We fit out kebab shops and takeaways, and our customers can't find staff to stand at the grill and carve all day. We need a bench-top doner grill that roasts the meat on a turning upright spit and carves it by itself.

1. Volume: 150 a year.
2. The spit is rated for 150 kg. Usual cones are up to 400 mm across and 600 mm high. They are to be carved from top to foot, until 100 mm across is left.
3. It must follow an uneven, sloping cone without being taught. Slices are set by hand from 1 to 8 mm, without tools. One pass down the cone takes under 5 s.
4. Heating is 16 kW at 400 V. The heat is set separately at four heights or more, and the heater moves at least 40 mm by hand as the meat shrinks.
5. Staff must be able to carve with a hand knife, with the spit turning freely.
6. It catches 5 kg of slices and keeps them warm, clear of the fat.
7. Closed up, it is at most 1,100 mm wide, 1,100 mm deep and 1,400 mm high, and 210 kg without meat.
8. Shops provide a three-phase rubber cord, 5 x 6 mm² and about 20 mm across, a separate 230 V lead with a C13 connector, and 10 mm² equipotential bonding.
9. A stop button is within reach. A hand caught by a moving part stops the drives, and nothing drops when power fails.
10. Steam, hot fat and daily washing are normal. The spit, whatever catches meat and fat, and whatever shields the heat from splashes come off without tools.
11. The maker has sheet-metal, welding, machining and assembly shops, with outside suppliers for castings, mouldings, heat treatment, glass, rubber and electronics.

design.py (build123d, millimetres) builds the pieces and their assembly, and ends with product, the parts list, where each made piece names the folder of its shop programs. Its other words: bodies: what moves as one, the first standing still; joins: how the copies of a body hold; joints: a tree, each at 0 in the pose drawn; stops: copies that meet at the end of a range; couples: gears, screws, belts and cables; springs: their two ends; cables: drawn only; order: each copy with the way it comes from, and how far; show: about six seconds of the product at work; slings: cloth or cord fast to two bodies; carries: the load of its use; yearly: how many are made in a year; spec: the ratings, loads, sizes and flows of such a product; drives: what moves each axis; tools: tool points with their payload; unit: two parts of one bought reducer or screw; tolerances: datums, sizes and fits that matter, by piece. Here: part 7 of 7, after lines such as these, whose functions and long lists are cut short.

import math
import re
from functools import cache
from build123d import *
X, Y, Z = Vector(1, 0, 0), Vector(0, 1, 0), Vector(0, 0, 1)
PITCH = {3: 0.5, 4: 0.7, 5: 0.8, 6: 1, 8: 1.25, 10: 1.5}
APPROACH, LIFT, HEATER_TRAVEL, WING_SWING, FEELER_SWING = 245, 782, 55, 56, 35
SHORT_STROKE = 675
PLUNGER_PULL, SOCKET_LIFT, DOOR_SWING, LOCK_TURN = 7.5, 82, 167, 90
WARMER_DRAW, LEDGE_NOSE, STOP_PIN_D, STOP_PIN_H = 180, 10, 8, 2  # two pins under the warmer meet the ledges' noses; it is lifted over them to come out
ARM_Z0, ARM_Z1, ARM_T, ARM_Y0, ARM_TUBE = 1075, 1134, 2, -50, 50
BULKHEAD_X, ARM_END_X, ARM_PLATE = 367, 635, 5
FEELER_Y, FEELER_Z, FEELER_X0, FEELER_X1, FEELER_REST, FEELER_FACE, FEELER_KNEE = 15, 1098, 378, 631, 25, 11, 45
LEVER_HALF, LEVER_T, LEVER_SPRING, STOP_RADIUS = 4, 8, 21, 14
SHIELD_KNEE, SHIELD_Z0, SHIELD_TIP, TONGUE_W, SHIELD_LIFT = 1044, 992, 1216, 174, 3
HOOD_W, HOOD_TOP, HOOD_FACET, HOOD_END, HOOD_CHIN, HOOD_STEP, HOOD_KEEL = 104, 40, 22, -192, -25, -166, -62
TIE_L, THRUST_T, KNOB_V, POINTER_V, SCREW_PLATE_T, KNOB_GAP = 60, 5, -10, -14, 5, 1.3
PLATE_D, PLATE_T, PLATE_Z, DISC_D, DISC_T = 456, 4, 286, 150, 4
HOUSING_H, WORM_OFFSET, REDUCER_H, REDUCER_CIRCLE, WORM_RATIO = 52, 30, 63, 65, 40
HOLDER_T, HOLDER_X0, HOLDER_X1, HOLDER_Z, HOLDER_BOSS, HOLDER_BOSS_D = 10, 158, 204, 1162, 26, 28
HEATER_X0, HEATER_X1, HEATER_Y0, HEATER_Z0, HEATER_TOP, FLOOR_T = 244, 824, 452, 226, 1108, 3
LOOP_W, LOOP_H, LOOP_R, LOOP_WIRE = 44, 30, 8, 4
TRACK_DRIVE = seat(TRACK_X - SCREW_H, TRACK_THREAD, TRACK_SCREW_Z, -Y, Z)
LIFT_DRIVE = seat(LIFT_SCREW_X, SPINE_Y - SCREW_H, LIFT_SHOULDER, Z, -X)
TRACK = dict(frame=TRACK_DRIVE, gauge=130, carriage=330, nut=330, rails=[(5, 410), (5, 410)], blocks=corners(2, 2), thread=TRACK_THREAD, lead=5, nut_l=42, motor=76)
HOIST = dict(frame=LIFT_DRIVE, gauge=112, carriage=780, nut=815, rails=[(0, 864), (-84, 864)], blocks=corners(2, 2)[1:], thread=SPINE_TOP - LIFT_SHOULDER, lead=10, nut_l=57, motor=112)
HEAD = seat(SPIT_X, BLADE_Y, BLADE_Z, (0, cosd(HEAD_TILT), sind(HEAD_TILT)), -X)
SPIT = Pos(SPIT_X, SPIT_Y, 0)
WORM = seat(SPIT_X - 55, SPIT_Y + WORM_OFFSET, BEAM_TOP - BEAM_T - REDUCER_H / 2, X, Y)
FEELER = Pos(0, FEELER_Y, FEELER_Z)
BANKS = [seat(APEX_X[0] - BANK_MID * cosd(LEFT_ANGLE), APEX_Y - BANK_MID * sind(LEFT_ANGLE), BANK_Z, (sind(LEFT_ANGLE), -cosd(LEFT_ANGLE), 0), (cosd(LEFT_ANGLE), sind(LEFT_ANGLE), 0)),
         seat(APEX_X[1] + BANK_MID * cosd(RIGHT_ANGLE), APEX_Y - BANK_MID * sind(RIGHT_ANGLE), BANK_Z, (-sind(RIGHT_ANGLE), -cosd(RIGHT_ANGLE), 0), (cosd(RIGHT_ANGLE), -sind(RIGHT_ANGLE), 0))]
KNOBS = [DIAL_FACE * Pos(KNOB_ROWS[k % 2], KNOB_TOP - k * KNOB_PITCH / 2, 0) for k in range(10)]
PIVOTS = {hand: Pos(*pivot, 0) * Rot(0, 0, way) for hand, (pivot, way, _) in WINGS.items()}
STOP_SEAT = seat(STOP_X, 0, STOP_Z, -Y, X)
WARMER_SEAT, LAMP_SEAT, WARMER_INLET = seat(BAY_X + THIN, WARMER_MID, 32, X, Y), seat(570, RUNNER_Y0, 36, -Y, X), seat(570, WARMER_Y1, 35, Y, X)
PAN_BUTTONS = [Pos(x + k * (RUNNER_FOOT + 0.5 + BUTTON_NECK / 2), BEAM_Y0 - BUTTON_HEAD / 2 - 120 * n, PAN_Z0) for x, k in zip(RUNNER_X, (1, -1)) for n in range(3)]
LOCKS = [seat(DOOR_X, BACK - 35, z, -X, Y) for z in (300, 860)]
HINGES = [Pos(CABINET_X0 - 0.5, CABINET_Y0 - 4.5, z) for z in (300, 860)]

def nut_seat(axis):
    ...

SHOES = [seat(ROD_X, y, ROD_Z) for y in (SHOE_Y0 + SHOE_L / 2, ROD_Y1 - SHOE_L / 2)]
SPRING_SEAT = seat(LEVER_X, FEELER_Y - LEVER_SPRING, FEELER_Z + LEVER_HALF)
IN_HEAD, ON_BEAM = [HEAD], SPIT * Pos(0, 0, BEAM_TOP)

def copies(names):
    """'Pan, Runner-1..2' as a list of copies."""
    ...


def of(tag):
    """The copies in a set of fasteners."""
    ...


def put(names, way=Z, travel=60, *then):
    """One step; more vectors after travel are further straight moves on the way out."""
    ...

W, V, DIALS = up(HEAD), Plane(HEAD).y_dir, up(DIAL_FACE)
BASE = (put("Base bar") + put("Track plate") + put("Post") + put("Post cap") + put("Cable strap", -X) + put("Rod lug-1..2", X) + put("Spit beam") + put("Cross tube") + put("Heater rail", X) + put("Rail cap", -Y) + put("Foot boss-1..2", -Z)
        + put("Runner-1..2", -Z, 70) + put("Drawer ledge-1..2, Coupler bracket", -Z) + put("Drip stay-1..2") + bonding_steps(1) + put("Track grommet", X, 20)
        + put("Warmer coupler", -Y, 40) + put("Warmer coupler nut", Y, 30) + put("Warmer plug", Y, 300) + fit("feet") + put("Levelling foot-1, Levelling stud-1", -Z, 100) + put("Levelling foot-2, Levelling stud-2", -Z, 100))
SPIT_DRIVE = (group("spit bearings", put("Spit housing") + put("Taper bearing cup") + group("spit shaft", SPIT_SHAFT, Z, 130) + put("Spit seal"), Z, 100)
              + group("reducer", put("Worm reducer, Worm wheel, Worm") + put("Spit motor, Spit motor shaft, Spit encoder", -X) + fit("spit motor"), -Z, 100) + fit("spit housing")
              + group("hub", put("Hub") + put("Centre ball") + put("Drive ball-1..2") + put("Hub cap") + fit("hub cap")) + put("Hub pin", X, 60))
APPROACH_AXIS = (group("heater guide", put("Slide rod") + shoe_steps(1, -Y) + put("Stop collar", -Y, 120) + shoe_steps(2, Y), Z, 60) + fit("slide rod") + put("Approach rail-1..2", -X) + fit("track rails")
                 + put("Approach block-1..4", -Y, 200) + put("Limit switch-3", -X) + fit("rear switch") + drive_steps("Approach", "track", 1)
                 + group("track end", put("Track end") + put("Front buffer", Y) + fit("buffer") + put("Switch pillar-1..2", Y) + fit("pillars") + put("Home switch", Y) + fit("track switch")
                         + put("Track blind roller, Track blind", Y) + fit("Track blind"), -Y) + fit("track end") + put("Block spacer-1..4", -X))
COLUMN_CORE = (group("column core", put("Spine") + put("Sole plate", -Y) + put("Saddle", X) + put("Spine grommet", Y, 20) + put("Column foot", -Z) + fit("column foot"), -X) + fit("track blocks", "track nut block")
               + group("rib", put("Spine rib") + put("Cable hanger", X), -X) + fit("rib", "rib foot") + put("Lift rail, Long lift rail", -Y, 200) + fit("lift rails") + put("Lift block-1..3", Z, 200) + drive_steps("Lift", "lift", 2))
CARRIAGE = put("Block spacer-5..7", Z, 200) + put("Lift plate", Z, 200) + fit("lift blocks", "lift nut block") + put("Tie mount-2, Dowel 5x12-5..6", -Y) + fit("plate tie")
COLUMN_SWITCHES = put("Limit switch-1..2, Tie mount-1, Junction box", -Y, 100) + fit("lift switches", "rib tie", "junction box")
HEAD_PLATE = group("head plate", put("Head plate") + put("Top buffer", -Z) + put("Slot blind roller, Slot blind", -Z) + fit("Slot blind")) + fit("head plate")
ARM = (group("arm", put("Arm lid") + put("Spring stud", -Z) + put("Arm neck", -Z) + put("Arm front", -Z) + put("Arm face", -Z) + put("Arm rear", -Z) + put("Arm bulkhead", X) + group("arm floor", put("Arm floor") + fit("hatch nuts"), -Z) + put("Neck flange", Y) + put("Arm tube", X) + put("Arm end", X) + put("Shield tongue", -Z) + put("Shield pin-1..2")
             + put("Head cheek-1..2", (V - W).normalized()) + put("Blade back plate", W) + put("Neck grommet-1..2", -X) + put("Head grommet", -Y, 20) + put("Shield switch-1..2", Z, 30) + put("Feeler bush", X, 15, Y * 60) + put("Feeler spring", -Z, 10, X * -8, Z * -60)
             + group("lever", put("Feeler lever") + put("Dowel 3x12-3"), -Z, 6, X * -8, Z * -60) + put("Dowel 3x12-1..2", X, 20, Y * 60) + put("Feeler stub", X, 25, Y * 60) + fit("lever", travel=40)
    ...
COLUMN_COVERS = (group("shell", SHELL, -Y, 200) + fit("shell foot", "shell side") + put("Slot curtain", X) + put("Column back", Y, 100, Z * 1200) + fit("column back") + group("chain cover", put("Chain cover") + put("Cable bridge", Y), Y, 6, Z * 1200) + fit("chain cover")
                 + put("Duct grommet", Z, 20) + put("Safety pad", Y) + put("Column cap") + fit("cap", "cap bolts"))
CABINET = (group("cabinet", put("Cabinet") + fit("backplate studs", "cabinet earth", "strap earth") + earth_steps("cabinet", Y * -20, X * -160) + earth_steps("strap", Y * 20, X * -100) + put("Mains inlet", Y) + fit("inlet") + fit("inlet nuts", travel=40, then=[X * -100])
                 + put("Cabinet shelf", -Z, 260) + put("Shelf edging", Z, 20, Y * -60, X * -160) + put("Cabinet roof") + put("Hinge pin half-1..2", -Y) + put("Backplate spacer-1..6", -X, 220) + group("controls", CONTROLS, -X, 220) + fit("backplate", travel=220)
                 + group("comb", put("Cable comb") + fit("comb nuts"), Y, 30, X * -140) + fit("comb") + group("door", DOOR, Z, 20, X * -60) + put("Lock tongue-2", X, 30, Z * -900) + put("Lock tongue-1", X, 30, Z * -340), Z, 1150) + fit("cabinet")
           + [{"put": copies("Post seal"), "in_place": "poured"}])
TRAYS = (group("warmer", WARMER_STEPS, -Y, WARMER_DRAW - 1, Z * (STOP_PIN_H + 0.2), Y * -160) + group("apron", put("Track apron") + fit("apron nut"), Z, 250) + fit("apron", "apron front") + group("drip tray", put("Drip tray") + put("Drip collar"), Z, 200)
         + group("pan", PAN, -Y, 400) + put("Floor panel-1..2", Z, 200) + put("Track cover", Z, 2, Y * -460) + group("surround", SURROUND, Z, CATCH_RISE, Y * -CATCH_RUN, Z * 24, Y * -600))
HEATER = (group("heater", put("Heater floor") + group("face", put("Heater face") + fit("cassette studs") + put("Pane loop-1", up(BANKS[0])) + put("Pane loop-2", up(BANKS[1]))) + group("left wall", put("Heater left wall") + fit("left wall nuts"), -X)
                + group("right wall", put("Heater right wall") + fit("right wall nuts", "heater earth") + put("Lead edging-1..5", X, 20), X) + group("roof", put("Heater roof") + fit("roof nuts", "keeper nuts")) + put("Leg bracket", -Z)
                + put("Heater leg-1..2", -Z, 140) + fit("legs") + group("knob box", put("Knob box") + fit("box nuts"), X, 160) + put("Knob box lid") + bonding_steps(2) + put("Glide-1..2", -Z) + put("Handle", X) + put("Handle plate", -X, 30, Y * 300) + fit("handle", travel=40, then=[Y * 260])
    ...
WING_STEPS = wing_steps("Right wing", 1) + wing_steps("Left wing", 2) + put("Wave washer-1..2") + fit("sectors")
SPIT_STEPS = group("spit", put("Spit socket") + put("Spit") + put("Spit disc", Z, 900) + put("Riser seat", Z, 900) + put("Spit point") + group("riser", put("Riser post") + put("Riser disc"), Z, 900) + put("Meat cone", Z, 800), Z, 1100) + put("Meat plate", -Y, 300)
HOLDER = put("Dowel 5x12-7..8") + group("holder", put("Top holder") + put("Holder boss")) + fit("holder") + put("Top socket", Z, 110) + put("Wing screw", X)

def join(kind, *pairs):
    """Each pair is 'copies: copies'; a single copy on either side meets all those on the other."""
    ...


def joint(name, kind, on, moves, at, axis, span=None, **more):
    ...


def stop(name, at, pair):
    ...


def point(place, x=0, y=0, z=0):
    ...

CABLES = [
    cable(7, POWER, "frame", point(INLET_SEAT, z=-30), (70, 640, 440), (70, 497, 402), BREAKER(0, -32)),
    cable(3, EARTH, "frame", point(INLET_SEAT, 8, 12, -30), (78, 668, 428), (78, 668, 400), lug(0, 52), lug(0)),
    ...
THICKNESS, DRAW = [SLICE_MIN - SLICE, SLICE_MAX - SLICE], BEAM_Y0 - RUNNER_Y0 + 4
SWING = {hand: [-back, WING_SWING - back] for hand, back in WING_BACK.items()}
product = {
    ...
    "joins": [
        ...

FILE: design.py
        *join("rests", "Pan: Floor panel-1..2, Surround front, Surround left, Surround right", "Drip tray: Drip stay-1..2", "Track cover: Track plate, Track end", "Splash shield: Arm tube", "Spit socket: Drive ball-1..2, Centre ball", "Riser seat: Riser post"),
    ],
    "joints": [
        joint("approach", "slide", "frame", "column", nut_seat(TRACK).position, Y, [0, APPROACH]),
        joint("lift", "slide", "column", "arm", nut_seat(HOIST).position, Z, [-LIFT, 0]),
        joint("approach screw", "hinge", "frame", "approach screw", TRACK_DRIVE.position, Y),
        joint("lift screw", "hinge", "column", "lift screw", LIFT_DRIVE.position, Z),
        joint("thickness knob", "hinge", "arm", "thickness knob", point(HEAD, 0, KNOB_V, HOOD_END), W, [-360 * THICKNESS[1], -360 * THICKNESS[0]], holds_by=copies("Knob wave washer, Thickness screw")),
        joint("thickness", "slide", "arm", "cutter", point(HEAD, z=-35), W, THICKNESS),
        joint("blade", "hinge", "cutter", "blade", HEAD.position, W),
        joint("feeler", "hinge", "arm", "feeler", point(FEELER, BULKHEAD_X), X, [-FEELER_SWING, 0]),
        joint("plunger", "slide", "arm", "plunger", point(FEELER, ARM_END_X), X, [0, PLUNGER_PULL]),
        joint("stop button", "slide", "column", "stop button", STOP_SEAT.position, Y, [0, 5]),
        # For hand carving the hub cap is loosened and turned a quarter, which drops the drive balls
        joint("spit", "hinge", "frame", "spit", ON_BEAM.position, Z),
        joint("meat plate", "slide", "spit", "meat plate", point(SPIT, z=PLATE_Z), -Y, [0, PLATE_D / 2 + 10], comes_out=True),
        joint("worm", "hinge", "frame", "worm", WORM.position, X),
        joint("top socket", "slide", "frame", "top socket", point(SPIT, z=HOLDER_Z), Z, [0, SOCKET_LIFT], comes_out=True, holds_by=copies("Wing screw, Top socket")),
        joint("heater slide", "slide", "frame", "heater", SHOES[0].position, Y, [-HEATER_TRAVEL, 0]),
        joint("pan", "slide", "frame", "pan", PAN_BUTTONS[0].position, -Y, [0, DRAW], comes_out=True),
        joint("warmer", "slide", "frame", "warmer", WARMER_SEAT.position, -Y, [0, WARMER_DRAW], lifts_off=True),
        *[joint(name, "hinge", "heater", name, point(PIVOTS[hand], z=HEATER_Z0), Z * -hand, SWING[hand], holds_by=copies(f"Wave washer-{n}, Wing sector-{n}")) for n, hand, name in ((1, 1, "right wing"), (2, -1, "left wing"))],
        *[joint(f"pane {n + 1}", "slide", "heater", f"pane {n + 1}", bank.position, Z, [0, LOOP_H + 1], lifts_off=True) for n, bank in enumerate(BANKS)],
        joint("door", "hinge", "frame", "door", HINGES[0].position, Z, [0, DOOR_SWING], lifts_off=True, after={f"lock {n}": LOCK_TURN for n in (1, 2)}, holds_by=copies("Lock tongue-1, Cabinet")),
        *[joint(f"lock {n + 1}", "hinge", "door", f"lock {n + 1}", lock.position, X, [0, LOCK_TURN]) for n, lock in enumerate(LOCKS)],
        # The regulators' off detents, and their end stops and the locks', are inside them
        *[joint(f"knob {k + 1}", "hinge", "heater", f"knob {k + 1}", knob.position, -DIALS, [0, 300]) for k, knob in enumerate(KNOBS)],
    ],
    "stops": [
        stop("approach", 0, "Approach block-2, Front buffer"), stop("approach", APPROACH, "Approach block-3, Stop buffer-1"), stop("lift", 0, "Lift plate, Top buffer"), stop("lift", -LIFT, "Lift block-1, Stop buffer-2"),
        stop("feeler", 0, "Feeler lever, Dowel 3x12-1"), stop("feeler", -FEELER_SWING, "Feeler lever, Dowel 3x12-2"), stop("plunger", 0, "Ball knob, Plunger body"), stop("plunger", PLUNGER_PULL, "Plunger pin, Plunger body"),
        stop("heater slide", 0, "Slide shoe-2, Rod lug-2"), stop("heater slide", -HEATER_TRAVEL, "Slide shoe-1, Stop collar"), stop("pan", 0, "Pan button-1, Spit beam"), stop("warmer", 0, "Warmer box, Spit beam"), stop("warmer", WARMER_DRAW, "Warmer stop pin-1, Drawer ledge-1"),
        stop("top socket", 0, "Top socket, Holder boss"), stop("door", 0, "Cabinet door, Cabinet"),
        *[stop("thickness", at, f"{of('pointers')[1]}, Head cheek-1") for at in THICKNESS],
        *[stop(name, at, f"Wing sector-{n}, {of('sectors')[n - 1]}") for n, hand, name in ((1, 1, "right wing"), (2, -1, "left wing")) for at in SWING[hand]],
    ],
    "couples": [
        {"follows": "approach screw", "drive": "approach", "ratio": -360 / TRACK["lead"], "between": copies("Approach ball screw, Approach ball nut"), "unit": True},
        {"follows": "lift screw", "drive": "lift", "ratio": -360 / HOIST["lead"], "between": copies("Lift ball screw, Lift ball nut"), "unit": True},
        {"follows": "worm", "drive": "spit", "ratio": WORM_RATIO, "between": copies("Worm, Worm wheel"), "unit": True},
        {"follows": "thickness", "drive": "thickness knob", "ratio": -PITCH[6] / 360, "between": copies("Thickness nut, Thickness screw")},
    ],
    "drives": [
        {"joint": "approach", "by": copies("Approach motor, Approach motor shaft"), "rated": 600, "peak": 2000, "speed": 80},
        {"joint": "lift", "by": copies("Lift motor, Lift motor shaft"), "rated": 500, "peak": 1600, "speed": 200, "brake": True},
        {"joint": "blade", "by": copies("Blade motor, Blade motor shaft"), "rated": 0.4, "peak": 0.65, "speed": 18000},
        {"joint": "spit", "by": copies("Spit motor, Spit motor shaft"), "rated": 20, "peak": 35, "speed": 60},
    ],
    "tools": [{"on": "Blade-1", "at": point(HEAD, z=-1), "payload_kg": 2}, {"on": "Meat plate-1", "at": point(SPIT, z=PLATE_Z + PLATE_T), "payload_kg": 150}],
    "springs": [{"copy": "Feeler spring-1", "from": ["arm", point(SPRING_SEAT, z=ARM_Z1 - ARM_T - FEELER_Z - LEVER_HALF)], "to": ["feeler", point(SPRING_SEAT)]},
                {"copy": "Plunger spring-1", "from": ["arm", point(FEELER, ARM_END_X + ARM_PLATE + 24)], "to": ["plunger", point(FEELER, ARM_END_X + ARM_PLATE + 1)]}],
    "cables": CABLES,
    "slings": [["Slot curtain-1", "column", "arm"], ["Slot blind-1", "column", "arm"], ["Track blind-1", "frame", "column"]],
    "order": (BASE + SPIT_DRIVE + APPROACH_AXIS + COLUMN_CORE + CARRIAGE + COLUMN_SWITCHES + ARM + HEAD_PLATE + COLUMN_COVERS + CABINET + TRAYS + HEATER + WING_STEPS + SPIT_STEPS + HOLDER + put("Splash shield", Z, SHIELD_LIFT, Y * -200)),
    "show": [
        {"move": {"spit": 60, "blade": 720, "approach": 146}, "seconds": 1.3}, {"move": {"lift": -210, "blade": 1800}, "seconds": 0.8, "steady": True},
        {"move": {"lift": -SHORT_STROKE, "approach": 172, "blade": 3600}, "seconds": 1.6, "steady": True}, {"move": {"approach": 110, "blade": 4320}, "seconds": 0.6},
        {"move": {"lift": 0, "spit": 100, "blade": 5760}, "seconds": 1.4}, {"move": {"approach": 0, "spit": 140}, "seconds": 0.8},
    ],
    "tolerances": {"together": [["Neck flange", "Lift plate"]]},  # their dowel holes are reamed in one clamping, and they stay a pair
    "carries": [{"on": ["Spit disc-1"], "newtons": 1470}],
    # Volts and watts are the heater's; the warmer takes 500 W more from the outlet, and the drives 800 W from their own 230 V lead
    "spec": {"size": [974, 965, 1257], "grams": 192000, "volts": 400, "watts": 16000,
             "hot": {name: celsius for names, celsius in (("Heating element-1..10", 750), ("Heater pane-1..2", 450), ("Heater liner-1..2", 450), ("Warmer element", 100), ("Warmer terminal head", 70)) for name in copies(names)}},
}
